Subject: Mobile picking robot for exhibition stands

Hello,

We are a small firm that builds demonstration robots to order, each for one customer's stand or showroom. We need a mobile robot with a picking arm that takes small packs from a shelf, puts them in a tote on its own deck and drives off with them. We expect to build 50 a year. It is a premium product: looks and uptime come before price.

The packs weigh up to 0.7 kg and have smooth tops. They lie on a shelf that slopes about 15°, is open above, stands 0.9 to 1.3 m high and reaches 700 mm from the robot's centreline. The tote must hold 18 litres and 9 kg. Customers will also fit grippers of their own, so the arm must be rated for 4 kg at an ISO 9409-1-50-4-M6 flange.

The robot drives among visitors at 1.2 m/s. While driving it may be 650 mm wide at most, and it must turn round in a 1.4 m aisle. Stand floors are uneven by up to 10 mm over its length. It may weigh 175 kg with a full tote.

It should work through an eight-hour day and then charge itself on our floor dock. The dock's two sprung shoes are 44 mm apart between centres, press upward at 39 mm above the floor and carry 18 A.

Safety functions must reach PL d of ISO 13849-1. Staff must be able to push the robot aside after a stop, and visitors must see its state from either side.

Our own fitters repair these robots at the customer's site. They must be able to exchange any failed drive from our stock, without sending the arm away.

Regards

**Design reasoning**

## What the shelf and the aisle fix

The arm's worst pick is at 1.3 m, 700 mm out. The parked arm counts too, because the robot must turn in 1.4 m with it on board. With 4 kg stretched out, the arm must neither overload its shoulder nor tip the robot.

| Option | Sized at the brief's limits | Result |
|---|---|---|
| Lift column with a telescopic slide | Reaches 450 mm past the body's side, folds inside 650 mm, and still needs turning axes for the slope | Rejected |
| Four-axis arm with an upright quill | 400 mm of quill stroke, and the cup cannot tilt 15° | Rejected |
| Six-axis arm | Reaches, tilts and folds back over the deck | Chosen |
| Arm in the middle of the body | A 156 mm foot on a 699 mm base leaves 271 mm at each end; the tote is 280 | Rejected, though it would tip less |
| Arm at the nose, tote behind | Tote fits between its guides | Chosen |
| Driven wheels at the rear castors | As now parked, the elbow with its cables sweeps 0.82 m: a 1.64 m aisle. With the arm parked further back, the bumper still sweeps 0.58 m, against 0.35 m about the middle | Rejected |
| Driven wheels near the middle, castors at both ends | As now parked, the elbow sweeps about 0.59 m | Chosen |

The shoulder axis is 1,080 mm high. For a cup at 1.3 m the last joint's centre stands 363 mm higher. With links of 429 and 411.5 mm and a wrist step of 106, it reaches √(840.5² − 363²) + 106 = 864 mm.

## Six joints that a fitter can exchange

A complete bought arm would save much work, but its drives could not come from the buyer's stock. So each joint is a module in one of two sizes: a hollow strain wave reducer (100 to 1), a frameless motor, a brake, two encoders and a drive board. Eight radial screws and a pin hold each socket. The two routes have not been costed against each other.

| Axis | Needed with 4 kg, stretched | Reducer, rated | Motor, continuous |
|---|---|---|---|
| Waist | Acceleration only on a level floor | 87 N m | 2.3 × 100 × 0.7 = 161 N m |
| Shoulder | About 130 N m (payload 4 × 9.81 × 1.0 = 39) | 87, average 140 | 161 |
| Elbow | About 55 N m | 87 | 161 |
| Wrist 1 | About 10 N m (payload 4 × 9.81 × 0.155 = 6) | 24 | 0.5 × 100 × 0.7 = 35 |
| Wrist 2 | Payload 4 × 9.81 × 0.113 = 4.4 N m | 24 | 35 |
| Wrist 3 | Only what hangs off its axis | 24 | 35 |

The totals include estimated link masses. The shoulder exceeds the torque at which its reducer's life is rated, so repeated full-reach picks at 4 kg shorten that life, at equal speed to (87/130)³ = 0.30 of it; the life in real duty has to be worked out. The large motor's 161 N m take 15 A, but its board gives 12 A continuously, or 129 N m. Board and leads must be sized for 15 A, or the duty shown to average less. The output bearings' tilting load still has to be confirmed with the supplier.

A pin catches a star on the motor shaft. The star slips at 1.8 N m, or 180 N m at a large joint. That holds the stretched arm and stays below the reducer's single-shock limit of 369.

The upper arm's thinnest wall is 4 mm at 103 mm diameter. At 130 N m it sees about 4.4 MPa, so strength does not set its size.

## Keeping the tyres down and the robot upright

Each 200 mm wheel hangs on a steel arm pivoted 250 mm behind the axle. It swings ±3°, which is ±13 mm at the tyre. The spring gives 24 N/mm × 13 mm = 312 N at half the lever, or 156 N at the tyre; the drive unit's weight brings that to about 230 N. Braking adds 160/250 = 0.64 of the braking force to the tyre's load. In reverse it takes as much away.

While the arm works, hydraulic struts lock both swing arms. If the tyres alone carried 150 kg with the centre of mass 90 mm off the middle, one would take 1,471 × 293/406 = 1,060 N. Its strut then holds 1,060 × 250/133 = 2.0 kN of its 3 kN. The centre of mass is estimated to stay about 90 mm inside the wheels and castors.

The wheel motors' 12 N m each give 240 N together. Braking at 1.2 m/s² needs about 180 N.

## Stopping among visitors

A safety laser looks through a slot round the nose. Two stop buttons feed a safety controller, which brakes by motor first and then drops four contactors. Near obstacles the robot creeps at 0.2 m/s and needs 17 mm to stop, plus 4 mm of delay. The bumper has 22.9 mm left after its switches trip. That is only 1.9 mm in hand on an assumed 20 ms, so the stop must be measured, and the creep slowed if it runs longer. A lit ring on each side is to show the robot's state.

## Pieces and how 50 a year are made

Casting patterns, forming tools and simple drill jigs are the tooling worth having at this volume.

| Pieces | Material | Process and what it asks |
|---|---|---|
| Joint housings, forearm | Aluminium A356 | Sand cast, walls of 3.5 to 4 mm, one core; milled at the openings |
| Foot, upper arm, motor housings, output flanges | Aluminium 6061-T6 | Turned; round spigots and pilots |
| Rotor shafts, pins | Steel C45 | Turned |
| Chassis, cabinet panels, deck | Aluminium 5052-H32 | Laser cut; bent or rolled where needed |
| Swing arm, hub, spring seat | Mild steel S235 | Laser cut or turned, then welded |
| Cabinet frame | Aluminium 6063-T6 profile | Sawn and drilled |
| Side skins | ABS | Thermoformed, as they curve both ways |
| Front and rear skins, bumper | ABS | Cut flat and draped hot; one-way curves only |
| Joint caps, consoles, louvres | Resin | Printed and painted |
| Tote | PP | Folded hot, corners welded |

Bought parts include reducers, motors, encoders, gear motors, struts, castors, lasers, the batteries, the controllers and the vacuum generator.

## Power and cables through turning joints

A 25.6 V, 72 Ah battery feeds the base, and a 600 W converter makes 48 V for the arm. With that battery flat, the brakes could not be released by hand, so the release has a 0.6 Ah backup battery of its own, taped to the arm controller's side. Loose wires run from board to board through a 9 mm tube in each joint. The tool's cables run outside, held on every link so that each loop crosses one joint.

## Building and servicing it

The chassis comes first, then drive units, battery and top plate. The cabinet frame is bolted together aside and set on the base. Joint modules are built and tested on the bench and joined from the foot outward, each lead plugging in under the neighbour's cap. Panels, skins and tote come last. The skins hang on sockets and tabs and are held in by magnets.

## Check against the brief

| Target | Verdict |
|---|---|
| 0.7 kg packs | Met by calculation: 24 N cup against 6.9 N; real packs to be tested |
| Shelf 0.9 to 1.3 m high, 700 mm out, 15° slope | Met: 864 mm at the worst height; three wrist axes tilt the cup |
| Tote 18 litres, 9 kg | Met: 274 × 394 × 196 mm is 21 litres; 9 kg on the 8 mm deck's 283 mm span gives 88 × 283/4 / 3,925 = 1.6 MPa |
| 4 kg at the ISO flange | Not yet shown at the shoulder: 130 N m on estimated masses, against 129 from its drive and 140 for its reducer, with the shortened life above; links to be weighed. Other joints: met in torque for a load centred at the flange's face |
| 1.2 m/s | Met: 780°/s on a 100 mm radius is 1.36 m/s |
| 650 mm wide | To be worked out for the new parked pose; about 550 mm as now parked |
| Turn in 1.4 m | To be worked out for the new parked pose; arm and body need about 1.2 m as now parked. The free cable loops have 0.1 m in hand, to be tested |
| 10 mm uneven floor | Met in travel: ±13 mm. With a wheel 10 mm down, its tyre's load falls from 230 to about 170 N, so grip is to be tested |
| 175 kg | Estimated at 150 kg; to be weighed |
| Eight hours | To be tested: 1,840 Wh allows 230 W on average |
| Dock | Met: contacts 44 mm apart, 39 mm above the floor, with AWG12 leads for the 18 A |
| PL d | To be assessed over the whole chain |
| Pushing after a stop | Met by a held release button, also with the main battery flat: the backup battery's 0.6 Ah feeds the release's 1.2 A for half an hour. Push force to be tested |
| State seen from both sides | Not yet shown: each side has a 216 mm ring for red, yellow and blue light, but in red plastic; it needs a milky resin |
| Repair on site | Arm joints: met in layout, to be timed. Wheel drives: missed, as the motor comes out only with its swing arm, against a preloaded spring. A clamp must squeeze the spring clear of the arm's peg before the arm is freed; room for it has to be worked out |
| 50 a year, premium | Processes suit the volume; not costed. Uptime needs an endurance run |

Weak spots, none of which we accept:

- The parked elbow, with its cables, stands about 240 mm ahead of the bumper, 1.46 m up. The arm plate's nose stands 14 mm ahead of the bumper. Either can strike a visitor first, so the arm must park with shoulder, elbow and cables behind the bumper's face by at least its travel of 24 mm, in a pose still to be worked out. The waist's cables need a new tie for this: they stand up to 101 mm ahead of its axis, the bumper's face only 77. The plate's nose needs a switched soft edge that yields 17 + 4 = 21 mm after it trips.
- The console's stop button rises into the shoulder's sweep. The controller must therefore limit the waist, which the model still lets turn ±270°, so that the robot picks on its right side, and no hard stop enforces this. A hand on the button could be crushed, so the waist needs a hard stop, sized for full speed, that keeps the shoulder 100 mm off it from either side, as ISO 13854 asks for a hand.
- At the ends of travel the outer cables bend tighter than is usual for moving cables, so their loops must be laid wider. The inner wires' life under twist, up to 900° a metre, is untested and must be proved.

Open points, not yet in the model that follows; all hold up its release:

- For visitors: parked pose, soft edge, waist stop, ring resin.
- For fitters: spring clamp.
- For the arm: shoulder drive, cable loops, wire life.

design.py (build123d, millimetres) builds the pieces and their assembly, and ends with product, the parts list, where each made piece names the folder of its shop programs. Its other words: bodies: what moves as one, the first standing still; joins: how the copies of a body hold; joints: a tree, each at 0 in the pose drawn; stops: copies that meet at the end of a range; loops: pins that close a linkage; couples: gears, screws, belts and cables; followers: pushed along until they touch; rolls: how it runs on the floor; springs: their two ends; order: each copy with the way it comes from, and how far; show: about six seconds of the product at work; along: threaded on before the wire is fixed; carries: the load of its use; yearly: how many are made in a year; spec: the ratings, loads, sizes and flows of such a product; drives: what moves each axis; tools: tool points with their payload; harnesses: wires and cables with their ends, holds and runs, cut to length. Part 1 of 6:

FILE: design.py
"""Mobile picking robot: a wheeled base, a cabinet with a tote, a six-axis arm and a suction tool. The nose points to -x."""
import functools
import math
from types import SimpleNamespace

from build123d import *


# ---- Arm axes
WAIST_X, ARM_SEAT = -260, 935
SHOULDER_RISE, SHOULDER_OFFSET = 145, 146
UPPER_ARM, FOREARM, FOREARM_OFFSET = 429, 411.5, 129.7
WRIST_STEP, FLANGE_REACH = 106, 113
POSE = {"waist": -100, "shoulder": 12, "elbow": 72, "wrist 1": 15, "wrist 2": 85, "wrist 3": -5}
TRAVEL = {"waist": 270, "shoulder": 180, "elbow": 155, "wrist 1": 180, "wrist 2": 180, "wrist 3": 270}
RATIO, PAYLOAD_KG = 100, 4

# ---- Joint modules: z runs along the joint from the output to the cap, x along the branch that takes a neighbouring link
LARGE = SimpleNamespace(
    name="Large", d=122, branch_d=114, branch=76, face=-70, cut=38.5, top=88, cap_rim=14, spigot_d=104, spigot=12, m=4, radial_screw=12,
    wall=4, ring=12, web=10, web_screw=16, clock=0, cap_seat=69, cap_r=44, cap_angles=(50, 130, 230, 310),
    gear="25, high torque, 100 to 1, 87 N m, 140 on average, 204 repeated, 369 once, bore 29",
    gear_d=115, gear_t=9, gear_pcd=102, body_d=90, body=27.5, out_z=21, gear_l=55.5, bore=29,
    shaft_d=35, out_d=76, out_pcd=57, in_d=42, in_pcd=35.5, gear_screw=20, gear_grams=(1428, 420, 200),
    motor="85 x 23, bore 51, 2.3 N m at 15 A", stator_d=85, stack=23, winding=5.5, gap_d=63, rotor_bore=51, rim=2.2, motor_grams=(337, 168, 190),
    rear=29, lead_r=36, amps=12, rated=87, peak=157, slip=1.8, speed=180)
SMALL = SimpleNamespace(
    name="Small", d=90, branch_d=84, branch=55, face=-51, cut=30, top=85, cap_rim=12, spigot_d=75, spigot=10, m=3, radial_screw=10,
    wall=3.5, ring=9, web=8, web_screw=12, clock=180, cap_seat=78.1, cap_r=26.5, cap_angles=(60, 180, 300),
    gear="17, 100 to 1, 24 N m, bore 19", gear_d=84, gear_t=7, gear_pcd=74, body_d=64, body=28.5, out_z=20, gear_l=56.5, bore=19,
    shaft_d=24, out_d=54, out_pcd=40, in_d=32, in_pcd=25.5, gear_screw=16, gear_grams=(680, 200, 120),
    motor="60 x 10, bore 33, 0.5 N m", stator_d=60, stack=10, winding=4.5, gap_d=43, rotor_bore=33, rim=1.8, motor_grams=(68, 70, 54),
    rear=35.5, lead_r=25, amps=5.5, rated=24, peak=54, slip=0.35, speed=225)
CAP_SLANT, CAP_WALL, GASKET_T, GASKET_GAP = 22, 2.5, 4, 3.5
CAP_RIM_SLANT, CAP_RIM_PROUD, CAP_POCKET, CAP_NOTCH = 16, 0.6, 6.4, 7  # the crescent round a cap's mouth, and the pockets of its screws
MOTOR_FLANGE, END_WALL, ROTOR_HUB, AIR_GAP, SLOTS, POLES = 3, 7, 16, 0.6, 18, 20
BEARING_BORE, BEARING_D, BEARING_W = 17, 26, 5  # 6803
BEARING_FLOAT = 0.5  # the reducer locates the rotor shaft, so this bearing's outer ring slides in its seat, clear of the lip
STAR_SEAT, STAR_ROOT, STAR_TIP, STAR_T, STAR_CLAWS, STAR_PLAY, STAR_LEAD_IN = 16, 12, 16, 4, 6, 0.1, 0.3
SLIP_GROOVE, SLIP_W, SHIM_D, SHIM_T = 15, 3, 22, 0.5  # the tolerance ring's groove, and shims to DIN 988
CLIP_GROOVE, CLIP_SLOT, CLIP_T, CLIP_EDGE, CLIP_BACK, CLIP_LUG, CLIP_GAP = 15.2, 1.1, 1, 1.2, 2.2, 3.7, 3.3  # DIN 471 16 x 1
BRAKE_PIN_D, PIN_Z, PIN_STROKE, BRAKE_ANGLE, READER_ANGLE = 3, 6, 3.5, 120, 240
ENCODER_D, ENCODER_T, ENCODER_GAP, ENCODER_HUB_D, ENCODER_HUB = 34, 3, 0.5, 18, 6.5
STAR_Z = PIN_Z - STAR_T / 2  # behind the motor housing follow shoulder, encoder ring, shim, star, shim and circlip
STACK_SHOULDER, CLIP_Z = STAR_Z - SHIM_T - ENCODER_T, STAR_Z + STAR_T + SHIM_T + STAR_PLAY
SHAFT_END = CLIP_Z + CLIP_T + CLIP_EDGE
ENCODER_Z = SHAFT_END + ENCODER_GAP
TUBE_D, TUBE_STOCK, TUBE_BORE, TUBE_BEARING_D, TUBE_BEARING_W, TUBE_BEARING_Z = 12, 14, 9, 18, 4, 9  # 6701
LINER_BORE, LINER_D, LINER_FLANGE, LINER_L = 8, 10, 15, 8
PILOT, SHAFT_RELIEF, DOWEL_D, DOWEL_L, DOWEL_ANGLE, CLOCK_PIN_D = 3, 1.6, 3, 8, 15, 4
CLOCKING_PLAY = 0.1  # the pilot centres an output flange, its screws carry the torque, and the dowel only clocks it
BRIDGE_X, SINK_T, SINK_HALF, SINK_LUG, SINK_SCREW_Y, GAP_PAD = 20.6, 6, 14.5, 3, 17.5, 2  # under the drive's transistors
EAR_SCREWS = [(24, -9), (24, 9)]  # solenoid and read head
SINK_SCREWS = [(BRIDGE_X, -SINK_SCREW_Y), (BRIDGE_X, SINK_SCREW_Y)]
BOARD_D, BOARD_T, BOARD_BORE, BOARD_FLAT, BOARD_RISE, BOARD_R, BOARD_ANGLES = 76, 1.6, 12, 31, 19, 26.5, (60, 180, 300)  # the bus plug passes the bore
BOARD_POST, GROMMET_BORE = 22, 7
BUS_PINS, ENCODER_PINS = ["+48V", "GND", "CANH", "+48V", "GND", "CANL"], ["+3V3", "GND", "SCK", "MISO", "CS_MOTOR", "CS_JOINT"]
BRAKE_PINS = ["FUSED", "BRAKE"]
RADIAL_ANGLES = [22.5 + 45 * k for k in range(8)]
for j in (LARGE, SMALL):
    j.mouth, j.output = j.face + 1, j.face + 4
    j.gear_seat = j.output + j.out_z
    j.seat = j.gear_seat + MOTOR_FLANGE
    j.input = j.output - 1 + j.gear_l
    j.stack_z = j.input + 3
    j.sleeve_d, j.mouth_d, j.band_d, j.band = j.body_d + 4, j.gear_d + 0.5, j.branch_d - 2, j.spigot - 1
    j.collar_d, j.seal_d = j.gear_d - 5, j.gear_d + 2
SEAL_W, SPIGOT_PLAY, BUS_D = 4, 0.09, 4

# ---- Links
FOOT_D, FOOT_SHOULDER_D, FOOT_BORE, FOOT_PCD, FOOT_PAD, FOOT_POCKET = 156, 140, 106, 134, 16, 20
FOOT_H = SHOULDER_RISE + LARGE.face
UPPER_WAIST_D, UPPER_BORE = 103, 95
ELBOW_PIVOT, ELBOW_THROAT = (61, -12), 4  # the forearm's bend fans out about this line
FOREARM_ROWS = [(61, -61, 90), (150, -60.5, 86), (260, -60, 81), (FOREARM - SMALL.branch, -FOREARM_OFFSET - LARGE.face, 84)]  # along, height, diameter
FOREARM_WALL = 4
FLANGE_D, FLANGE_PCD, FLANGE_RECESS, FLANGE_DOWEL = 63, 50, 31.5, 6  # ISO 9409-1-50-4-M6
CAMERA_X, CAMERA_D, CAMERA_TOP, CAMERA_LOW = 75, 84, -62, -97
CAMERA_SCREWS = (-70, -90)

# ---- Suction tool
TOOL_T, CUP_R, CUP_ANGLE, CUP_H = 4, 75, 247, 26
TOOL_LEG, TOOL_LEG_W = 51, 36  # the outer face of the tool plate's upright leg, and its width
STEM_GUIDE, STEM_GUIDE_Z, STEM_GUIDE_SCREWS = (45, 50, 25), 19, (-10, 10)
STEM_D, STEM_STEP_D, STEM_COLLAR_D, STEM_COLLAR, STEM_LOW = 8, 10, 14, 3, -4
STEM_STROKE, STEM_SPRING_D, STEM_SPRING_WIRE, STEM_SPRING_COILS, STEM_SPRING_FREE = 8, 12.5, 0.8, 8, 32
GENERATOR_AT, GENERATOR, GENERATOR_PANEL = (-17, -58, -42), (90, 46, 96), 11  # beside the last joint's barrel, over the stem
SADDLE, SADDLE_SCREWS, SADDLE_GRIP = (30, 16, 56), (-7.5, 7.5), 6

# ---- Base
AXLE_X, WHEEL_D, WHEEL_W, WHEEL_Y, RIM_D, AXLE_D = 10, 200, 50, 178, 100, 20
RIM_FLANGE_D, BEAD_W, RIM_RING_T, RIM_SCREW_R = 124, 37, 4, 40  # split rim for a 200 x 50 tyre
BASE_TOP, SKIRT, SLOT_LOW, SLOT_TOP, SLOT_END = 383, 45, 195, 230, -115
HALF, SKIN_PROUD, BULGE, SKIN_T, THINNING, GLUE_LINE = 210, 2.5, 37.5, 3, 0.4, 0.16  # the side skins are drawn at their thinnest
NOSE_CENTRE, NOSE_R, NOSE_ANGLE = -32, 285, 42
BUMPER_CENTRE, BUMPER_R, BUMPER_SWEEP, BUMPER_HALF, BUMPER_T = 3, 340, 38, 230, 4  # its ends slide back over the side skins
REAR_X, REAR_R = 362, 120
SKIN_REACH, SKIN_FRONT_TOP, SKIN_FRONT_LOW = 220, -156, -205
SKIN_MID, SKIN_GAP = BASE_TOP - SKIN_REACH, 2
SKIN_FRONT_BOW = (-198, 315, 250)  # x, z and radius of the side skin's edges, from the bottom up
SKIN_REAR = [(196, SKIRT, 20), (246, 170, 300), (246, 300, 300), (214, BASE_TOP - 1, 10)]
DISC_Z, DISC_D, DISC_RING, DISC_Y, DISC_TILT = 205, 216, 13, 245, 4
DISC_SPIGOT_D = 194
LIGHT_BOARD_D, LIGHT_BOARD_BORE, LIGHT_SCREW_R = 170, 80, 55
LIGHT_PINS = ["+12V", "GND", "RED", "YELLOW", "BLUE"]
FLOOR_Z, FLOOR_T, WALL_Y, WALL_T, WALL_X, PLATE_T = 118, 5, 100, 6, (-185, 345), 6
FLOOR_TOP, WALL_TOP = FLOOR_Z + FLOOR_T, BASE_TOP - PLATE_T
FLOOR_SCREWS = [(x, s * 74) for x in (-160, -45, 65, 175) for s in (-1, 1)]
TOP_SCREWS = [(x, s * 120) for x in (-150, -40, 70, 280) for s in (-1, 1)]
CABINET_SCREWS = [(x, s * 150) for x in (-205, 245) for s in (-1, 1)] + [(-260, 0), (325, -100), (325, 100)]
CABLE_WINDOWS = [(-160, 0), (305, 0)]
CASTOR_X, CASTOR_Y, CASTOR_H, CASTOR_D, CASTOR_TRAIL, CASTOR_HOLES = (-218, 242), 143, 100, 75, 24, (61.5, 51.5)
CASTOR_T, CASTOR_RACE, CASTOR_RACE_H, CASTOR_W, CASTOR_HUB, CASTOR_BOLT = 2.5, 50, 9, 25, 32, 8
LEAF_T, LEAF_SCREWS = 6, [(x, y) for x in (-25, 25) for y in (-25, 25)]
PIVOT, STOP_PIN, SWING, PIN_D, PIN_FOOT, PIN_FOOT_D = (260, 160), (-105, 160), 3, 16, 10, 44  # both pins stand clear of the tyre's path
SWING_Y, SWING_T, HUB_D, BUSH_D, BUSH_L = 164, 8, 30, 20, 16
HUB_L = SWING_Y - WALL_Y - PIN_FOOT - 0.2
GEARBOX_SCREWS = [(x, z) for x in (-32, 32) for z in (-32, 32)]
SPRING_AT, SPRING_D, SPRING_WIRE, SPRING_COILS, SPRING_FITTED, SPRING_FREE = (135, 145), 26, 4, 10, 80, 93
LOCK_TOP, LOCK_LOW, LOCK_PIN_D, LOCK_FOOT_D, EYE_D, EYE_W = (88, 280), (135, 112), 10, 28, 20, 10  # the suspension lock's pins on wall and swing arm
LOCK_D, LOCK_TUBE, LOCK_PISTON, LOCK_STROKE, LOCK_COIL = 25, (18, 118), (65, 75), 10, (22, 40, 45)  # stroke each way; coil: diameter, reach, place
LOCK_Y, LOCK_L = (WALL_Y + SWING_Y) / 2, math.dist(LOCK_TOP, LOCK_LOW)
SKIN_POST_R, SKIN_POST_D, MAGNET_D, MAGNET_T = 175, 16, 15, 3
SOCKET_D, SOCKET_WALL, SOCKET_L, TAB_T, TAB_L, TAB_Z = 20, 1.8, 8, 4, 5.5, -37  # they carry the skins, which the magnets only hold in
BATTERY_X, BATTERY = -25, (320, 170, 215)
BATTERY_GUIDE, BATTERY_LIP, BATTERY_PLAY, BATTERY_GUIDE_SCREWS = (230, 25, 30), 12, 0.5, (-90, 0, 90)
CORE_X, CORE, CORE_SCREWS = -145, (90, 124, 170), [(x, y) for x in (-20, 35) for y in (-52, 52)]
LASER_X, LASER_SCREWS, LASER_H, LOW_LASER_X = -259, [(x, y) for x in (0, 22) for y in (-42, 42)], 62, -281
SONAR_AT, SONAR_EAR, CHARGE_X = (325, 50), 4, 110
SERVICE_AT, SERVICE_BOX, SERVICE_SCREWS = (182, -180), (22, 40, 24), [(18, -10), (18, 10)]
BUMPER_TRAVEL, BUMPER_ANGLE, BUFFER_D, BUFFER_L, STAY_T, STAY_EDGE, STAY_PITCH = 24, 18, 20, 20, 3, 13, 54
RAM_Y, RAM_RISE, RAM_D, RAM_HEAD_D, RAM_HEAD, RAM_NECK_D, RAM_NECK, RAM_RAMP = 72, 16, 12, 20, 6, 9, 72, 30  # the bumper's two guide rods
RAM_BLOCK, RAM_SCREWS = (35, 40, 75), [(y, z) for y in (-14, 14) for z in (53, 95)]  # high, wide, long
RETURN_D, RETURN_WIRE, RETURN_COILS, RETURN_FITTED, RETURN_FREE = 16, 1.2, 8, 41, 55  # the bumper's springs
SWITCH_THREAD, SWITCH_NECK, SWITCH_H, PLUNGER_D, PLUNGER_STROKE = 12, 11, 22, 6, 2

# ---- Cabinet
PANEL_T, PROFILE, FRAME_Y = 2, 40, 186
FRAME_LOW, FRAME_TOP, ARM_PLATE_T = BASE_TOP + PLATE_T, 920, 15
POST_X, MID_POST_X = (-190, 215), 12
BOLT_PLATE = (36, 23, 6)
RAIL_Z = (FRAME_LOW + PROFILE / 2, FRAME_TOP - PROFILE / 2)
PANEL_X, PANEL_STEP, SILL_TOP, SILL_END = (-222, 231), -88, 425, -6
NOSE_TOP, DOOR_X, DOOR_TOP, LID_Z = 863, 240, 985, 975
BROW_X, BROW_Y, BROW_Z, BROW_SLOT = -267, 128, (876, 917), (74, 7)
ARM_PLATE_NOSE = 91  # round the waist's axis
SUPPORT_W, SUPPORT_LOW, SUPPORT_TIP, SUPPORT_SLOPE, SUPPORT_EYES = 100, 855, -338, 30, [(-305, 903), (-282, 880)]
SUPPORT_Y, SUPPORT_SCREWS = 22, (-320, -292)
DECK_TOP, DECK_T, DECK_X, DECK_Y = 1003, 8, (-92, 238), 184
DECK_SCREWS = [(x, s * 150) for x in (-68, POST_X[1]) for s in (-1, 1)]
LID_SCREWS = [(254, -60), (254, 60)]
LOUVRE_X, LOUVRE_Z, LOUVRE_PITCH, LOUVRE_RISE = (-174, -10), (524, 854), 63.5, 12
LOUVRE_SCREWS = [(x, z) for x in (-158, -26) for z in (615, 805)]
PORT_AT, PORT_D, PORT_BORE, HOOD_D, HOOD_H, COWL_T, COWL_ARC = (141, 726), 104, 86, 52, 34, 3, 50
SIDE_LASER, SIDE_LASER_EAR, SIDE_LASER_PCD, COWL_SCREW_R = (60, 50), 9, 116, 47.5
FAN, FAN_T, FAN_PITCH = 92, 38, 82.5  # behind the louvres
FAN_SCREW_D, FAN_SCREW_HEAD, FAN_SCREW_L = 5, 7.5, 14
PORT_SCREWS = [(64, 696), (64, 758)]
NOSE_SCREWS = [(POST_X[0], 604), (POST_X[0], 724)]
SPACED_SCREWS = [(MID_POST_X, 447), (187, RAIL_Z[0]), (POST_X[1], 453), (-82, RAIL_Z[1])]
SMALL_PANEL_SCREWS = [(POST_X[1], 696), (POST_X[1], 758)]
SILL_SCREWS = [(-155, RAIL_Z[0]), (-25, RAIL_Z[0])]
PANEL_HOLES, PANEL_WASHER = [(68, 510), (136, 510)], (5.3, 15, 1.2)
SIDE_STOP, STOP_HOLE, LATCH_Z = (-18, 956), 22.3, 805
HATCH = [(112, 381), (128, 346, 8), (226, 346, 6), (214, 381)]
HATCH_T, HATCH_OPENING, HATCH_MAGNET = 2, (134, 196, 350, 375), (148, -202, 362)
CONSOLE = [(-100, 98), (-100, HALF), (-205, HALF), (-268, 130), (-268, 98)]
CONSOLE_LOW, CONSOLE_TOP, CONSOLE_RIDGE, CONSOLE_SLOPE, CONSOLE_WALL = 945, 1017, -128, 18, 3
CONSOLE_SCREWS = [(-109, 107), (-245, 107), (-109, 155)]
TOTE, TOTE_T, SLIDE_T, SLIDE_Y, SLIDE_SCREWS = (280, 400, 199), 3, 6, 110, (30, 200)
GUIDE_X, GUIDE_H, GUIDE_SCREWS = 52, 42, [(80, 176), (200, 176)]
FLARE, FLARE_RISE, FLARE_L, LOCATOR_BEVEL = 38, 3, 16, 8  # they lead the tote in
LOCATOR_Z, LOCATOR_H, LOCATOR_T, LOCATOR_Y = 1020, 38, 12, 170
DRESS_AT, DRESS_D, MOUNT_H = (-150, 64), 36, 4
WAIST_LOOP_D = 26
DRESS_BUSH_FLANGE, CRADLE = 58, 28
STRAP_D = {"Upper arm": UPPER_WAIST_D, "Forearm": FOREARM_ROWS[2][2] + 0.2}
CONTROLLER_X, CONTROLLER, CONTROLLER_SCREWS = 105, (320, 220, 240), [(x, y) for x in (-130, 130) for y in (-122, 122)]
RACK_Z, RACK_SCREWS, DIN_Z = (690, 860), (715, 835), 775
RAIL_UNITS = {"Fuse block": (36, 80, 62), "Converter": (86, 125, 98), "Drive fuse block": (18, 80, 75), "Contactor": (45, 80, 85),
              "Safety controller": (45, 100, 95), "Network switch": (45, 100, 70)}  # width, height, depth
RAIL_PLACES = {"Fuse block-1": -150, "Converter-1": -85, "Drive fuse block-1": -29, "Contactor-1": 5, "Contactor-2": 52, "Safety controller-1": 99, "Network switch-1": 146}
FRONT_DIN_Z, FRONT_DIN_SCREWS, FRONT_PLACES = 750, (-155, -48), {"Contactor-3": -125, "Contactor-4": -78}  # the wheels' contactors, on the panel's other face
RELEASE_AT, RELEASE_BATTERY = (80, 608), (110, 32, 40)  # the brake release's backup battery, on the arm controller's left side above its vents

# ---- Threads and screw heads
PITCH = {2: 0.4, 2.5: 0.45, 3: 0.5, 4: 0.7, 5: 0.8, 6: 1, 8: 1.25, 10: 1.5}
TAP_DRILL = {2.5: 2.05, 3: 2.5, 4: 3.3, 5: 4.2, 6: 5, 8: 6.8, 10: 8.5}
CLEAR = {2.5: 2.9, 3: 3.4, 4: 4.5, 5: 5.5, 6: 6.6, 8: 9, 10: 11}
CAP_HEAD = {2.5: (4.5, 2), 3: (5.5, 2.5), 4: (7, 3), 5: (8.5, 4), 6: (10, 5), 8: (13, 6), 10: (16, 8)}  # ISO 4762: diameter, key
BUTTON_HEAD = {3: (5.7, 1.65, 2), 4: (7.6, 2.2, 2.5), 5: (9.5, 2.75, 3), 6: (10.5, 3.3, 4), 8: (14, 4.4, 5)}  # ISO 7380: diameter, height, key
SUNK_HEAD = {3: (6.72, 2), 4: (8.96, 2.5), 6: (13.44, 4)}  # ISO 10642: diameter, key

X, Y, Z, NX, NY, NZ = (1, 0, 0), (0, 1, 0), (0, 0, 1), (-1, 0, 0), (0, -1, 0), (0, 0, -1)
SIDES = {"Left": -1, "Right": 1}
CUT, KEEP, STANDING = Mode.SUBTRACT, Mode.INTERSECT, (Align.CENTER, Align.CENTER, Align.MIN)


# ======== Features that the pieces are built from

def corners(points):
    """A closed outline of (u, v) or (u, v, radius) points, as a list of single points and three-point arcs."""
    out = []
    for a, p, b in zip(points[-1:] + points[:-1], points, points[1:] + points[:1]):
        here = Vector(*p[:2])
        if len(p) < 3 or not p[2]:
            out.append([here])
            continue
        u, v = (Vector(*a[:2]) - here).normalized(), (Vector(*b[:2]) - here).normalized()
        half = math.acos(u.dot(v)) / 2
        out.append([here + u * (p[2] / math.tan(half)), here + (u + v).normalized() * (p[2] / math.sin(half) - p[2]), here + v * (p[2] / math.tan(half))])
    return out


def outline(points, plane=Plane.XY):
    turns = corners(list(points))
    with BuildSketch(plane) as sketch:
        with BuildLine():
            for here, after in zip(turns, turns[1:] + turns[:1]):
                if len(here) == 3:
                    ThreePointArc(*here)
                if (after[0] - here[-1]).length > 1e-6:
                    Line(here[-1], after[0])
        make_face()
    return sketch.sketch


def slab(points, axis, start, end, mode=Mode.ADD):
    """An outline extruded along an axis; its points are (y, z), (x, z) or (x, y)."""
    plane = {X: Plane.YZ.offset(start), Y: Plane.XZ.offset(-start), Z: Plane.XY.offset(start)}[axis]
    extrude(outline(points, plane), amount=end - start, dir=axis, mode=mode)


def turned(profile, mode=Mode.ADD, about=Z):
    """A profile of (radius, height) points revolved about z or x."""
    plane = Plane.XZ if about == Z else Plane.ZX
    revolve(outline(profile, plane), Axis((0, 0, 0), about), mode=mode)


def oblong(u0, u1, v0, v1, r=0):
    return [(u0, v0, r), (u1, v0, r), (u1, v1, r), (u0, v1, r)]


def both_sides(half):
    """An outline from its half on the side of +v."""
    return half + [(p[0], -p[1], *p[2:]) for p in half[::-1] if p[1]]


def block(x0, x1, y0, y1, z0, z1, r=0, mode=Mode.ADD):
    slab(oblong(x0, x1, y0, y1, r), Z, z0, z1, mode)


def rods(d, starts, along, length, mode=Mode.ADD):
    with Locations(*[Plane(origin=at, z_dir=along) for at in starts]):
        Cylinder(d / 2, length, align=STANDING, mode=mode)


def pierce(d, points, axis=Z, start=-1, length=1100):
    """Plain holes along an axis, at points given as for slab."""
    rods(d, [{X: (start, u, v), Y: (u, start, v), Z: (u, v, start)}[axis] for u, v in points], axis, length, CUT)


def ring(inner, outer, z0, z1, mode=Mode.ADD, about=Z):
    turned(oblong(inner / 2, outer / 2, z0, z1), mode, about)


def circle_of(r, angles):
    angles = [360 * k / angles for k in range(angles)] if isinstance(angles, int) else angles
    return [(r * math.cos(math.radians(a)), r * math.sin(math.radians(a))) for a in angles]


def hexagon(flats, z0, z1, mode=Mode.ADD):
    slab(circle_of(flats / math.sqrt(3), 6), Z, z0, z1, mode)


def strip(path, t):
    """The section of a bent sheet: one face follows the path with its radii, and the metal lies to the left of it."""
    ways = [(Vector(*b[:2]) - Vector(*a[:2])).normalized() for a, b in zip(path, path[1:])]
    other = []
    for p, u, v in zip(path, ways[:1] + ways, ways + ways[-1:]):
        at = Vector(*p[:2]) + Vector(-u.Y - v.Y, u.X + v.X) * (t / (1 + u.dot(v)))
        other.append((at.X, at.Y, p[2] - math.copysign(t, u.cross(v).Z) if len(p) > 2 else 0))
    return list(path) + other[::-1]


def hole(at, along, d, depth, **more):
    return {"at": list(at), "along": list(along), "d": d, "depth": depth, **more}


def tapped(at, along, m, depth):
    return hole(at, along, TAP_DRILL[m], depth + 3 * PITCH[m], tap=m, tap_depth=depth)


def tapped_through(at, along, m, thickness):
    return tapped(at, along, m, thickness + 2 * PITCH[m])


def reamed(at, along, d, depth):
    return hole(at, along, round(d - 0.2, 1), depth, ream=d)


def sunk(at, along, m, thickness):
    return hole(at, along, CLEAR[m], thickness + 2, countersink=SUNK_HEAD[m][0])


def drill(holes):
    """Drilled, tapped, reamed and countersunk holes; threads stand at their major diameter."""
    cutters = []
    for h in holes:
        r, deep = h.get("ream", h["d"]) / 2, h["depth"]
        mouth = [(r, -0.5)]
        if "tap" in h:
            mouth = [(h["tap"] / 2, -0.5), (h["tap"] / 2, h["tap_depth"]), (r, h["tap_depth"])]
        if "countersink" in h:
            mouth = [(h["countersink"] / 2 + 1, -1), (r, h["countersink"] / 2 - r)]
        cutters.append(Plane(origin=h["at"], z_dir=h["along"]) * cutter(((0, mouth[0][1]), *mouth, (r, deep), (0, deep + 0.55 * r * ("ream" in h)))))
    add(cutters, mode=CUT)


@functools.cache
def cutter(profile):
    with BuildPart() as tool:
        turned(profile)
    return tool.part


def seat(at, out):
    """A place whose z axis points out of the face that something bears on."""
    return Plane(origin=at, z_dir=out).location


def spot(place, *at):
    return [round(v, 4) for v in (place * Pos(*at)).position]


def way(place, along=Z):
    return [round(v, 7) for v in (place * Pos(*along)).position - place.position]


# ======== Arm: joint modules

def radial_seats(j, face, angles=RADIAL_ANGLES):
    """The heads of the screws round a socket; the face's z axis points into the socket."""
    return [face * Rot(0, 0, a) * Pos(j.band_d / 2 - 0.25, 0, j.spigot / 2) * Rot(0, 90, 0) for a in angles]


def clock_hole(j, face, clock):
    """For the fitted pin that sets a link's zero and keeps it from creeping on its spigot."""
    return [reamed(spot(s, 0, 0, 0), way(s, NZ), CLOCK_PIN_D, DOWEL_L + 6) for s in radial_seats(j, face, [clock])]


def socket_holes(j, face, clock=0):
    return [sunk(spot(s, 0, 0, 0), way(s, NZ), j.m, 4) for s in radial_seats(j, face)] + clock_hole(j, face, clock)


def spigot_holes(j, face, clock=0):
    return [tapped_through(spot(s, 0, 0, (j.spigot_d - j.band_d) / 2 + 0.25), way(s, NZ), j.m, 7) for s in radial_seats(j, face)] + clock_hole(j, face, clock)


def dowel_at(pcd, z):
    """Between two screws of a circle."""
    return (*circle_of(pcd / 2, [DOWEL_ANGLE])[0], z)


def socket_section(j, face, inward, deep):
    """What is cut out of a socket: the bore with its lead-in, and the seat of the band."""
    r, z = j.spigot_d / 2, lambda depth: face + inward * depth
    return ([(0, z(0)), (r + 0.5, z(0)), (r, z(0.5)), (r, z(deep)), (0, z(deep))], oblong(j.band_d / 2, j.branch_d / 2 + 4, z(0), z(j.band)))


def branch_face(j):
    return Pos(j.branch, 0, 0) * Rot(0, -90, 0)


def output_face(j):
    return Pos(0, 0, j.face) * Rot(180, 0, 0)


def slant(j, lift=0):
    return Pos(0, 0, j.cut) * Rot(0, -CAP_SLANT, 0) * Pos(0, 0, lift)


def housing_holes(j):
    return (socket_holes(j, branch_face(j)) + [tapped_through((x, y, j.seat), Z, j.m, j.ring) for x, y in circle_of(j.gear_pcd / 2, 12)]
            + [reamed(dowel_at(j.gear_pcd, j.seat), Z, DOWEL_D, j.ring + 3)])


def housing_skin(j, stock=0):
    """Barrel and branch with their blend."""
    with BuildPart() as skin:
        with Locations(Pos(0, 0, j.mouth - stock) * Rot(0, 0, 180)):
            Cylinder(j.d / 2, j.top - j.mouth + stock, align=(Align.CENTER, Align.CENTER, Align.MIN))
        ring(0, j.branch_d, 0, j.branch + stock, about=X)
        fillet([e for e in skin.edges() if e.geom_type not in (GeomType.CIRCLE, GeomType.LINE)], 3)
    return skin.part


def housing_room(j, stock=0):
    """The cored hollow, with the ring that carries the reducer."""
    inside, bore, mouth, ledge = j.d / 2 - j.wall, j.sleeve_d / 2 - stock, j.mouth_d / 2 - stock, j.seat + j.ring
    with BuildPart() as room:
        ring(0, j.spigot_d - 3, 0, j.branch + 25, about=X)
        ring(0, j.d - 1, j.mouth, ledge, CUT)
        turned([(0, j.mouth - 25), (mouth, j.mouth - 25), (mouth, j.seat - stock), (bore, j.seat - stock), (bore, ledge), (inside, ledge), (inside, j.top + 5), (0, j.top + 5)])
    return room.part


def housing(j):
    with BuildPart() as part:
        add(housing_skin(j))
        with Locations(slant(j, 100)):
            Box(400, 400, 200, mode=CUT)
        add(housing_room(j), mode=CUT)
        for section in socket_section(j, j.branch, -1, j.spigot + 0.3):
            turned(section, CUT, X)
        r = j.seal_d / 2
        turned([(0, j.mouth), (r + 0.5, j.mouth), (r, j.mouth + 0.5), (r, j.mouth + SEAL_W), (0, j.mouth + SEAL_W)], CUT)  # seat of the seal
        drill(housing_holes(j))
    return part.part


def cap(j):
    r, posts = j.d / 2, circle_of(j.cap_r, j.cap_angles)
    dome = lambda w: [(0, 0), (r - w, 0), (r - w, j.top - 26, 40), (r - 2 - w, j.top - 8 - w / 2, 7 - w), (0.8 * r - w / 3, j.top - w, 5 - w), (0, j.top - w)]
    notches = [Rot(0, 0, a) * Pos(j.cap_r + 15, 0, j.top) for a in j.cap_angles if j is LARGE]  # the large cap's pockets run out through its bevel
    with BuildPart() as room:
        turned(dome(CAP_WALL))
        for notch in notches:
            with Locations(notch):
                Box(30, CAP_POCKET + 2 * CAP_WALL, 2 * (CAP_NOTCH + CAP_WALL), mode=CUT)
    with BuildPart() as part:
        ring(0, j.d + 2 * CAP_RIM_PROUD, 0, j.top)
        with Locations(Pos(0, 0, j.cut + j.cap_rim) * Rot(0, -CAP_RIM_SLANT, 0)):
            Box(400, 400, 200, align=STANDING, mode=CUT)
        turned(dome(0))
        add(room.part, mode=CUT)
        rods(9.5, [(x, y, j.cap_seat) for x, y in posts], Z, j.top - j.cap_seat - 1.5)
        with Locations(slant(j, GASKET_GAP - 100)):
            Box(400, 400, 200, mode=CUT)
        pierce(CLEAR[3], posts, Z, j.cap_seat)
        pierce(CAP_POCKET, posts, Z, j.cap_seat + 3)
        for notch in notches:
            with Locations(notch):
                Box(30, CAP_POCKET - 0.4, 2 * CAP_NOTCH, mode=CUT)
    return part.part


def cap_gasket(j):
    stretch = 1 / math.cos(math.radians(CAP_SLANT))
    with BuildPart() as part:
        with BuildSketch():
            Ellipse((j.d / 2 + 0.8) * stretch, j.d / 2 + 0.3)
            Ellipse((j.d / 2 - 3.6) * stretch, j.d / 2 - 3.8, mode=CUT)
        extrude(amount=GASKET_T)
    return part.part


def motor_housing_profile(j):
    r, pilot, stator, wall = (j.sleeve_d - SPIGOT_PLAY) / 2, j.body_d / 2 + 0.01, j.stator_d / 2 + 0.03, j.rear - END_WALL
    step, shoulder, lip = j.gear_seat + j.body + 0.5, j.stack_z + j.stack, j.rear - BEARING_W - BEARING_FLOAT
    race = (BEARING_D + 0.01) / 2  # H7
    return [(pilot + 0.5, j.gear_seat), (j.gear_d / 2 - 0.5, j.gear_seat), (j.gear_d / 2 - 0.5, j.seat), (r, j.seat), (r, j.rear - 1), (r - 1, j.rear),
            (race + 0.4, j.rear), (race, j.rear - 0.4), (race, lip), (11.5, lip), (11.5, wall), (stator - 1.2, wall),
            (stator - 1.2, shoulder), (stator, shoulder), (stator, step + 0.5), (stator + 0.5, step), (pilot, step), (pilot, j.gear_seat + 0.5)]


def motor_housing_holes(j):
    ears = [spot(Rot(0, 0, a), x, y, j.rear) for a in (BRAKE_ANGLE, READER_ANGLE) for x, y in EAR_SCREWS] + [(x, y, j.rear) for x, y in SINK_SCREWS]
    return ([hole((x, y, j.gear_seat), Z, CLEAR[j.m], MOTOR_FLANGE + 2) for x, y in circle_of(j.gear_pcd / 2, 12)]
            + [tapped_through((x, y, j.rear), NZ, 3, END_WALL) for x, y in circle_of(BOARD_R, BOARD_ANGLES)]
            + [reamed(dowel_at(j.gear_pcd, j.gear_seat), Z, DOWEL_D + 0.02, MOTOR_FLANGE + 3)]
            + [tapped_through(at, NZ, 2.5, END_WALL) for at in ears] + [hole((j.lead_r, 0, j.rear), NZ, 6.5, END_WALL + 3)]
            + [tapped((x, y, j.rear), NZ, 3, 7.5) for x, y in circle_of(j.cap_r, j.cap_angles) if j.cap_r != BOARD_R])


def motor_housing(j):
    with BuildPart() as part:
        turned(motor_housing_profile(j))
        drill(motor_housing_holes(j))
    return part.part


def rotor_shaft_profile(j):
    r, pilot, low, hub, end = j.rotor_bore / 2 - 0.02, j.in_d / 2 + 0.01, j.input - 3, j.input + ROTOR_HUB, j.rear + SHAFT_END
    journal, star, bore = BEARING_BORE / 2 + 0.005, STAR_SEAT / 2 - 0.02, TUBE_D / 2 + 0.5
    race, floor = (TUBE_BEARING_D - 0.015) / 2, j.input + TUBE_BEARING_Z + TUBE_BEARING_W  # N7
    return [(pilot + 0.4, low), (r + 2, low), (r + 2, j.input + 1), (r, j.input + 1), (r, hub - 0.5), (r - 0.5, hub), (9.6, hub), (9.6, j.rear - BEARING_W),
            (journal, j.rear - BEARING_W), (journal, j.rear + STACK_SHOULDER), (star, j.rear + STACK_SHOULDER), (star, end - 0.3), (star - 0.3, end),
            (bore, end), (bore, floor + 0.5), (race - 1, floor + 0.5), (race - 1, floor), (race, floor), (race, j.input + 0.4), (race + 0.4, j.input), (pilot, j.input), (pilot, low + 0.4)]


def rotor_shaft_holes(j):
    return [hole((x, y, j.input), Z, CLEAR[3], ROTOR_HUB + 2) for x, y in circle_of(j.in_pcd / 2, 6)]


def rotor_shaft_grooves(j):
    """For the tolerance ring and the circlip: diameter, from, to."""
    star, clip = j.rear + PIN_Z, j.rear + CLIP_Z + CLIP_T
    return [(SLIP_GROOVE, star - SLIP_W / 2, star + SLIP_W / 2), (CLIP_GROOVE, clip - CLIP_SLOT, clip)]


def rotor_shaft(j):
    with BuildPart() as part:
        turned(rotor_shaft_profile(j))
        for d, low, high in rotor_shaft_grooves(j):
            ring(d, BEARING_BORE, low, high, CUT)
        drill(rotor_shaft_holes(j))
    return part.part


def output_flange_profile(j):
    """Its recess centres it on the reducer's output, and the seal's lip runs on its collar."""
    r, collar, end, rim = (j.spigot_d - SPIGOT_PLAY) / 2, j.collar_d / 2, j.face - j.spigot, j.output + PILOT
    pilot, bore, relief = j.out_d / 2 + 0.01, TUBE_D / 2, j.output - SHAFT_RELIEF
    return [(r - 7, end), (r - 0.6, end), (r, end + 0.6), (r, j.face), (collar, j.face), (collar, rim - 1.4), (collar - 0.6, rim), (pilot + 0.4, rim), (pilot, rim - 0.4), (pilot, j.output),
            (j.shaft_d / 2 + 2, j.output), (j.shaft_d / 2 + 2, relief), (bore + 0.4, relief), (bore, relief - 0.4), (bore, j.output - j.web), (r - 7, j.output - j.web)]


def output_flange_holes(j):
    return (spigot_holes(j, output_face(j), j.clock) + [hole((x, y, j.output), NZ, CLEAR[j.m], j.web + 2) for x, y in circle_of(j.out_pcd / 2, 12)]
            + [reamed(dowel_at(j.out_pcd, j.output), NZ, DOWEL_D + CLOCKING_PLAY, j.web + 3)])


def output_flange(j):
    return lathe_piece(output_flange_profile(j), output_flange_holes(j))


def centre_tube_profile(j):
    """Pressed into the output flange up to its shoulder; its far end runs in a bearing in the rotor shaft. One mouth is bored for a bush, the other flared."""
    low, shoulder, step, top = j.output - j.web, j.output - SHAFT_RELIEF, j.input + TUBE_BEARING_Z - 1, j.rear + ENCODER_Z + ENCODER_HUB
    tight, journal, body, bore, liner = TUBE_D / 2 + 0.018, TUBE_D / 2 - 0.005, TUBE_STOCK / 2, TUBE_BORE / 2, LINER_D / 2
    return [(liner + 0.3, low), (tight - 0.3, low), (tight, low + 0.8), (tight, shoulder), (body, shoulder), (body, step), (journal, step), (journal, top - 0.8), (journal - 0.3, top),
            (bore + 0.4, top), (bore, top - 1.2), (bore, low + LINER_L + 1.5), (liner, low + LINER_L + 0.5), (liner, low + 0.8)]


def make_tube_bush():
    """It lines the centre tube's mouth at the output, where the lead bends away."""
    bore, flange, r = LINER_BORE / 2, LINER_FLANGE / 2, LINER_D / 2 + 0.02
    return lathe_piece([(bore, -2, 1.9), (flange, -2), (flange, 0), (r, 0), (r, LINER_L - 0.4), (r - 0.4, LINER_L), (bore, LINER_L)])


SINK_H = BOARD_RISE - GAP_PAD
SINK_HOLES = [hole((x, y, 0), Z, CLEAR[2.5], SINK_LUG + 2) for x, y in SINK_SCREWS]


def heat_block_blank():
    with BuildPart() as part:
        half = [(SINK_SCREW_Y + 3, 0), (SINK_SCREW_Y + 3, SINK_LUG), (SINK_HALF, SINK_LUG), (SINK_HALF, SINK_H)]
        slab(half + [(-y, z) for y, z in half[::-1]], X, BRIDGE_X - SINK_T / 2, BRIDGE_X + SINK_T / 2)
    return part.part


def make_heat_block():
    """It leads the heat of the drive's transistors into the motor housing, and so to the casting."""
    with BuildPart() as part:
        add(heat_block_blank())
        drill(SINK_HOLES)
    return part.part


def make_ring(inner, outer, height):
    with BuildPart() as part:
        ring(inner, outer, 0, height)
    return part.part


def make_large_housing():
    return housing(LARGE)


def make_small_housing():
    return housing(SMALL)


def make_large_cap():
    return cap(LARGE)


def make_small_cap():
    return cap(SMALL)


def make_large_cap_gasket():
    return cap_gasket(LARGE)


def make_small_cap_gasket():
    return cap_gasket(SMALL)


def make_large_motor_housing():
    return motor_housing(LARGE)


def make_small_motor_housing():
    return motor_housing(SMALL)


def make_large_rotor_shaft():
    return rotor_shaft(LARGE)


def make_small_rotor_shaft():
    return rotor_shaft(SMALL)


def make_large_output_flange():
    return output_flange(LARGE)


def make_small_output_flange():
    return output_flange(SMALL)


def make_large_centre_tube():
    return lathe_piece(centre_tube_profile(LARGE))


def make_small_centre_tube():
    return lathe_piece(centre_tube_profile(SMALL))


STAR_HOLES = [reamed((0, 0, STAR_T), NZ, STAR_SEAT, STAR_T + 7)]


def brake_star_blank():
    """Its claws are undercut, so that they bear on the side of the pin and cannot push it back."""
    claw = [(STAR_ROOT, 21, 0.8), (STAR_TIP, 18, 0.5), (STAR_TIP, 42, 0.5), (STAR_ROOT, 39, 0.8)]  # radius, angle, corner
    with BuildPart() as part:
        slab([(*circle_of(r, [a + 360 * k / STAR_CLAWS])[0], corner) for k in range(STAR_CLAWS) for r, a, corner in claw], Z, 0, STAR_T)
        drill(STAR_HOLES)
    return part.part


def make_brake_star():
    with BuildPart() as part:
        add(brake_star_blank())
        chamfer(part.edges().filter_by(GeomType.CIRCLE).group_by(SortBy.RADIUS)[-1], STAR_LEAD_IN)
    return part.part


def make_circlip():
    inner = CLIP_GROOVE / 2
    with BuildPart() as part:
        with BuildSketch():
            with Locations((0, 0.2 * CLIP_BACK)):
                Circle(inner + 0.8 * CLIP_BACK)
            Rectangle(CLIP_GAP + 2 * CLIP_LUG, 2 * inner, align=(Align.CENTER, Align.MAX))
            Circle(inner + CLIP_LUG, mode=KEEP)
            Circle(inner, mode=CUT)
            Rectangle(CLIP_GAP, 2 * inner, align=(Align.CENTER, Align.MAX), mode=CUT)
        extrude(amount=CLIP_T)
        pierce(1.7, circle_of(inner + 2, (250, 290)))  # for the pliers
    return part.part


def make_tolerance_ring():
    """It holds the stretched arm with its payload, and slips before the gear is harmed: when power fails at speed, or the arm is forced aside by hand."""
    with BuildPart() as part:
        ring(SLIP_GROOVE - 0.03, STAR_SEAT + 0.03, 0, SLIP_W)
        block(0, STAR_SEAT, -0.75, 0.75, 0, SLIP_W, mode=CUT)
    return part.part


def make_drive_board():
    with BuildPart() as part:
        ring(BOARD_BORE, BOARD_D, 0, BOARD_T)
        slab(circle_of(2 * BOARD_FLAT, BOARD_ANGLES), Z, 0, BOARD_T, KEEP)  # three flats let the leads pass
        pierce(3.2, circle_of(BOARD_R, BOARD_ANGLES))
    return part.part


def make_reducer_housing(j):
    """The reducer's parts stand on its flange's seat, with the output upward."""
    with BuildPart() as part:
        with Locations((0, 0, -j.body)):
            Cylinder(j.body_d / 2, j.body + j.out_z - PILOT - 1, align=STANDING)
        chamfer(part.edges().filter_by(GeomType.CIRCLE), 0.8)
        Cylinder(j.gear_d / 2, j.gear_t, align=STANDING)
        pierce(CLEAR[j.m], circle_of(j.gear_pcd / 2, 12), Z, 0, j.gear_t)
        ring(j.body_d - 0.8, j.body_d + 2, -0.8 * j.body, 0.5 - 0.8 * j.body, CUT)  # joint of the input cover
        pierce(0.07 * j.body_d, circle_of(0.43 * j.body_d, range(30, 360, 60)), Z, -j.body, 2)
        ring(0, j.out_d + 0.9, 2, j.out_z, CUT)
        Hole(j.shaft_d / 2 + 0.45)
    return part.part


def reducer_output_threads(j):
    return [thread((x, y, j.out_z), NZ, j.m, 2 * j.m) for x, y in circle_of(j.out_pcd / 2, 12)]


def reducer_input_threads(j):
    return [thread((x, y, j.gear_seat - j.input), Z, 3, 4.5) for x, y in circle_of(j.in_pcd / 2, 6)]


def thread(at, along, m, depth, male=False, pitch=None):
    return {"male": male, "d": m, "pitch": pitch or PITCH[m], "from": list(at), "to": [a + depth * b for a, b in zip(at, along)]}


def cut_threads(threads):
    """The tapped holes of a bought unit."""
    spans = [(t, Vector(t["to"]) - Vector(t["from"])) for t in threads if not t["male"]]
    drill([hole(t["from"], span.normalized(), t["d"], span.length) for t, span in spans])


def make_reducer_output(j):
    """The output, which is the inner ring of the unit's crossed roller bearing."""
    with BuildPart() as part:
        ring(0, j.out_d, 2.3, j.out_z)
        chamfer(part.edges().filter_by(GeomType.CIRCLE), 0.5)
        cut_threads(reducer_output_threads(j))
        pierce(DOWEL_D, circle_of(j.out_pcd / 2, [-DOWEL_ANGLE]), Z, j.out_z - DOWEL_L / 2)
        ring(0, j.shaft_d + 5, j.out_z - 1, j.out_z, CUT)  # seat of the shaft's seal
        Hole(j.shaft_d / 2 + 0.45)
    return part.part


def make_wave_generator(j):
    with BuildPart() as part:
        ring(j.bore, j.shaft_d, j.gear_seat - j.input, j.out_z + 1)
        ring(j.bore, j.in_d, j.gear_seat - j.input, -j.body - 0.4)
        cut_threads(reducer_input_threads(j))
        chamfer(part.faces().sort_by(Axis.Z)[-1].edges(), 0.5)
    return part.part


def make_stator(j):
    with BuildPart() as part:
        ring(j.gap_d, j.stator_d, 0, j.stack)
        with PolarLocations(j.gap_d / 2, SLOTS):
            Box(2.4, 1.2, j.stack, align=STANDING, mode=CUT)
    return part.part


def make_windings(j):
    outer, inner = j.stator_d / 2 - j.rim, j.gap_d / 2 + 1.3
    with BuildPart() as part:
        for z in (-j.winding, j.stack):
            ring(2 * inner, 2 * outer, z, z + j.winding)
        ends = part.edges().filter_by(GeomType.CIRCLE).group_by(Axis.Z)
        chamfer(ends[0] + ends[-1], 0.3 * j.winding)
        with Locations((0, 0, -j.winding), (0, 0, j.stack + j.winding)):
            with PolarLocations((outer + inner) / 2, SLOTS):
                Box(outer - inner + 2, 0.5 + j.stator_d / 150, 1.5 * j.winding, mode=CUT)  # between the coils
    return part.part


def make_rotor(j):
    outer = j.gap_d / 2 - AIR_GAP
    with BuildPart() as part:
        ring(j.rotor_bore, 2 * outer, -2, j.stack + 2)
        with Locations((0, 0, j.stack / 2)):
            with PolarLocations(outer, POLES):
                Box(1.1 * (outer - j.rotor_bore / 2), 0.5, j.stack + 4, mode=CUT)  # between the magnets
    return part.part


def make_lip_seal(j):
    lip, case = j.collar_d / 2 - 0.15, j.seal_d / 2 + 0.15
    return lathe_piece([(case, 0), (case, SEAL_W), (lip + 0.8, SEAL_W), (lip, 1.6), (lip, 0.6), (lip + 0.6, 0.6), (lip + 1.4, SEAL_W - 1), (case - 1, SEAL_W - 1), (case - 1, 0)])


SET_SCREW_Z = (ENCODER_T + ENCODER_HUB) / 2
ENCODER_THREADS = [thread((ENCODER_HUB_D / 2, 0, SET_SCREW_Z), NX, 2, 3.5)]


def make_joint_encoder_ring():
    """Its hub is set flush with the centre tube's end."""
    with BuildPart() as part:
        ring(TUBE_D, ENCODER_D, 0, ENCODER_T)
        ring(TUBE_D, ENCODER_HUB_D, 0, ENCODER_HUB)
        cut_threads(ENCODER_THREADS)
    return part.part


def make_bus_grommet():
    """It keeps the loose wires off the board's edge and the centre tube's mouth, and lets them turn and slide."""
    with BuildPart() as part:
        ring(GROMMET_BORE, BOARD_BORE + 2, -0.6, BOARD_T + 1.5)
        ring(BOARD_BORE, BOARD_BORE + 4, 0, BOARD_T, CUT)
    return part.part


def make_brake_solenoid():
    with BuildPart() as part:
        block(18, 32, -5.5, 5.5, 0, 11)
        block(20.5, 27.5, -12, 12, 0, 2, 2)
        pierce(CLEAR[2.5], EAR_SCREWS)
        rods(BRAKE_PIN_D + 0.1, [(18, 0, PIN_Z)], X, 4, CUT)
        rods(5.1, [(22, 0, PIN_Z)], X, 5 + PIN_STROKE, CUT)
    return part.part


def make_brake_pin():
    """Drawn back by its coil; without current a spring sets it between the claws of the star."""
    with BuildPart() as part:
        rods(BRAKE_PIN_D, [(STAR_ROOT + 1 + PIN_STROKE, 0, PIN_Z)], X, 10)
        rods(5, [(22 + PIN_STROKE, 0, PIN_Z)], X, 5)
    return part.part

def make_read_head():
    with BuildPart() as part:
        block(ENCODER_D / 2 + 0.3, 28, -5.5, 5.5, 0, ENCODER_Z + ENCODER_T)
        block(20.5, 27.5, -12, 12, 0, 2, 2)
        pierce(CLEAR[2.5], EAR_SCREWS)
    return part.part


# ======== Arm: links

FOOT_PROFILE = [(FOOT_BORE / 2, 0), (FOOT_D / 2, 0), (FOOT_D / 2, FOOT_PAD - 4, 40), (FOOT_SHOULDER_D / 2, FOOT_H - 15, 9), (LARGE.band_d / 2 + 2, FOOT_H - LARGE.band),
                (LARGE.band_d / 2, FOOT_H - LARGE.band), (LARGE.band_d / 2, FOOT_H), (LARGE.spigot_d / 2 + 0.5, FOOT_H), (LARGE.spigot_d / 2, FOOT_H - 0.5),
                (LARGE.spigot_d / 2, FOOT_H - 16), (FOOT_BORE / 2, FOOT_H - 18)]
FOOT_ANGLES = (45, 135, 225, 315)
FOOT_BOLTS = circle_of(FOOT_PCD / 2, FOOT_ANGLES)
FOOT_HOLES = socket_holes(LARGE, Pos(0, 0, FOOT_H) * Rot(180, 0, 0), 90) + [hole((x, y, FOOT_PAD), NZ, CLEAR[10], FOOT_PAD + 5) for x, y in FOOT_BOLTS]
FOOT_DOWELS = [(0, -FOOT_PCD / 2), (0, FOOT_PCD / 2)]
FOOT_HOLES += [hole((x, y, 0), Z, 5.8, 12, ream=6.02) for x, y in FOOT_DOWELS]


def make_foot():
    with BuildPart() as part:
        turned(FOOT_PROFILE)
        with BuildSketch(Plane.XY.offset(FOOT_PAD)):
            with PolarLocations(FOOT_PCD / 2 + 15, 4, FOOT_ANGLES[0]):
                SlotCenterToCenter(30, FOOT_POCKET)
        extrude(amount=FOOT_H, mode=CUT)
        drill(FOOT_HOLES)
    return part.part


UPPER_L = UPPER_ARM - 2 * LARGE.branch
UPPER_HOLES = spigot_holes(LARGE, Rot(180, 0, 0), 180) + spigot_holes(LARGE, Pos(0, 0, UPPER_L), 180)


def upper_arm_profile():
    r, spigot = LARGE.branch_d / 2, (LARGE.spigot_d - SPIGOT_PLAY) / 2
    end = [(UPPER_BORE / 2, -LARGE.spigot), (spigot - 0.6, -LARGE.spigot), (spigot, 0.6 - LARGE.spigot), (spigot, 0), (r, 0), (r, 12, 100), (UPPER_WAIST_D / 2, 95, 900)]
    return end + [(p[0], UPPER_L - p[1], *p[2:]) for p in end[::-1]]


def make_upper_arm():
    with BuildPart() as part:
        turned(upper_arm_profile())
        drill(UPPER_HOLES)
    return part.part


FOREARM_END = Pos(FOREARM_ROWS[-1][0], 0, FOREARM_ROWS[-1][1]) * Rot(0, 90, 0)
FOREARM_BORE = SMALL.spigot_d - 11
FOREARM_HOLES = socket_holes(LARGE, Rot(180, 0, 0)) + spigot_holes(SMALL, FOREARM_END)


@functools.cache
def forearm_body(wall=0):
    """The elbow's bend and the tapering tube; with a wall, the room inside them."""
    first, last = (LARGE.spigot_d - 3) / 2 if wall else LARGE.branch_d / 2, FOREARM_ROWS[0][2] / 2 - wall
    with BuildPart() as part:
        for k in range(7):
            blend = (1 - math.cos(math.pi * k / 6)) / 2
            middle = ELBOW_THROAT + (LARGE.branch_d + (FOREARM_ROWS[0][2] - LARGE.branch_d) * blend) / 2
            with BuildSketch(Plane(Pos(ELBOW_PIVOT[0], 0, ELBOW_PIVOT[1]) * Rot(0, -15 * k, 0) * Pos(-middle, 0, 0))):
                Circle(first + (last - first) * blend)
        loft()
        for x, z, d in FOREARM_ROWS:
            with BuildSketch(Plane(Pos(min(x, FOREARM_ROWS[-1][0] - 4 * wall), 0, z) * Rot(0, -90, 0))):
                Circle(d / 2 - wall)
        loft()
    return part.part


def forearm_room():
    with BuildPart() as room:
        add(forearm_body(FOREARM_WALL))
        ring(0, LARGE.spigot_d - 3, ELBOW_PIVOT[1], 25)
        add(FOREARM_END * cutter(((0, -4 * FOREARM_WALL), (SMALL.branch_d / 2 - FOREARM_WALL, -4 * FOREARM_WALL), (FOREARM_BORE / 2, -3), (FOREARM_BORE / 2, 40), (0, 40))))
    return room.part


def make_forearm():
    r = (SMALL.spigot_d - SPIGOT_PLAY) / 2
    with BuildPart() as part:
        add(forearm_body())
        ring(0, LARGE.branch_d, ELBOW_PIVOT[1], 0)
        add(FOREARM_END * cutter(((0, 0), (r, 0), (r, SMALL.spigot - 0.5), (r - 0.5, SMALL.spigot), (0, SMALL.spigot))))
        add(forearm_room(), mode=CUT)
        for section in socket_section(LARGE, 0, -1, LARGE.spigot + 0.3):
            turned(section, CUT)
        drill(FOREARM_HOLES)
    return part.part


FLANGE_FLOOR = 17 - FLANGE_REACH
FLANGE_PROFILE = [(0, 6 - FLANGE_REACH), (FLANGE_RECESS / 2, 6 - FLANGE_REACH), (FLANGE_RECESS / 2, 0.5 - FLANGE_REACH), (FLANGE_RECESS / 2 + 0.5, -FLANGE_REACH),
                  (FLANGE_D / 2 - 0.5, -FLANGE_REACH), (FLANGE_D / 2, 0.5 - FLANGE_REACH), (FLANGE_D / 2, 7 - FLANGE_REACH), (SMALL.branch_d / 2 - 3, 7 - FLANGE_REACH),
                  (SMALL.branch_d / 2, 10 - FLANGE_REACH), (SMALL.branch_d / 2, SMALL.face - SMALL.band), (SMALL.band_d / 2, SMALL.face - SMALL.band), (SMALL.band_d / 2, SMALL.face),
                  (SMALL.spigot_d / 2 + 0.5, SMALL.face), (SMALL.spigot_d / 2, SMALL.face - 0.5), (SMALL.spigot_d / 2, FLANGE_FLOOR), (0, FLANGE_FLOOR)]
FLANGE_ANGLES = (45, 135, 225, 315)
FLANGE_BOLTS = circle_of(FLANGE_PCD / 2, FLANGE_ANGLES)
CAMERA_WAY = sum(CAMERA_SCREWS) / 2
FLANGE_HOLES = (socket_holes(SMALL, output_face(SMALL), SMALL.clock) + [tapped((x, y, -FLANGE_REACH), Z, 6, 10) for x, y in FLANGE_BOLTS]
                + [hole((FLANGE_PCD / 2, 0, -FLANGE_REACH), Z, 5.8, 9, ream=FLANGE_DOWEL), hole((SMALL.branch_d / 2, 0, CAMERA_WAY), NX, 10, 9)]
                + [tapped_through((SMALL.branch_d / 2, 0, z), NX, 4, 5) for z in CAMERA_SCREWS])


def make_tool_flange():
    with BuildPart() as part:
        turned(FLANGE_PROFILE)
        drill(FLANGE_HOLES)
    return part.part


CAMERA_BOSSES = [(CAMERA_X + x, y) for x, y in circle_of(CAMERA_D / 2 - 6, (35, 110, 250, 325))]
CAMERA_BUTTONS = [(CAMERA_X + 12, -15), (CAMERA_X + 12, 15)]
CAMERA_THREADS = [thread((CAMERA_X, y, CAMERA_LOW), Z, 3, 6) for y in (-20, 20)]


def camera_outline(inset=0):
    r = CAMERA_D / 2 - inset
    return both_sides([(20, r), (CAMERA_X + r, r, r - 0.5)])


def make_camera_housing():
    with BuildPart() as part:
        slab(camera_outline(), Z, CAMERA_LOW, CAMERA_TOP)
        fillet([e for e in part.edges().group_by(Axis.Z)[-1] if e.center().X > 21], 4)
        slab(camera_outline(3), Z, CAMERA_LOW, CAMERA_TOP - 3, CUT)
        with BuildSketch(Plane.XY.offset(CAMERA_LOW)):  # saddle on the flange
            Circle(SMALL.branch_d / 2 + 4)
            with Locations((60, 0)):
                Rectangle(80, CAMERA_D - 2, mode=KEEP)
        extrude(amount=CAMERA_TOP - CAMERA_LOW - 2.5)
        block(40, SMALL.branch_d / 2 + 5, -7, 7, CAMERA_LOW, CAMERA_TOP - 2)
        rods(9, [(x, y, CAMERA_LOW) for x, y in CAMERA_BOSSES], Z, CAMERA_TOP - CAMERA_LOW - 2)
        ring(0, SMALL.branch_d + 0.1, -FLANGE_REACH, 0, CUT)
        pierce(2.5, CAMERA_BOSSES, Z, CAMERA_LOW, 10)
        pierce(CLEAR[4], [(0, z) for z in CAMERA_SCREWS], X, 38, 10)
        pierce(10, [(0, CAMERA_WAY)], X, 38, 10)
        pierce(10.6, CAMERA_BUTTONS, Z, CAMERA_TOP - 4)
    return part.part


def make_camera_window():
    with BuildPart() as part:
        slab(camera_outline(), Z, 0, 3)
        ring(0, SMALL.branch_d + 1, 0, 3, CUT)
        pierce(CLEAR[3], CAMERA_BOSSES + [t["from"][:2] for t in CAMERA_THREADS])
    return part.part


def make_camera():
    """Camera with its ring light and two teach buttons."""
    with BuildPart() as part:
        rods(50, [(CAMERA_X, 0, CAMERA_LOW)], Z, 6.2)
        block(CAMERA_X - 4, CAMERA_X + 20, -21, 21, CAMERA_LOW + 6, CAMERA_TOP - 5, 2)
        rods(10, [(x, y, CAMERA_TOP - 5) for x, y in CAMERA_BUTTONS], Z, 5)
        rods(22, [(CAMERA_X, 0, CAMERA_LOW)], Z, 4, CUT)
        cut_threads(CAMERA_THREADS)
    return part.part


# ======== Suction tool: z = 0 is the flange's face

STEM_GUIDE_TOP, STEM_SPRING_LOW = STEM_GUIDE_Z + STEM_GUIDE[2], STEM_LOW + STEM_COLLAR
STEM_GUIDE_X, STEM_GUIDE_MID = TOOL_LEG + STEM_GUIDE[0] / 2, STEM_GUIDE_Z + STEM_GUIDE[2] / 2
STEM_GUIDE_HOLES = ([reamed((CUP_R - STEM_GUIDE_X, 0, STEM_GUIDE[2]), NZ, STEM_D + 0.1, STEM_GUIDE[2] + 5)]
                    + [tapped((-STEM_GUIDE[0] / 2, y, STEM_GUIDE[2] / 2), X, 4, 14) for y in STEM_GUIDE_SCREWS])
STEM_HOLES = [tapped((0, 0, STEM_GUIDE_TOP), NZ, 5, 7), tapped((0, 0, STEM_LOW), Z, 5, 7)]
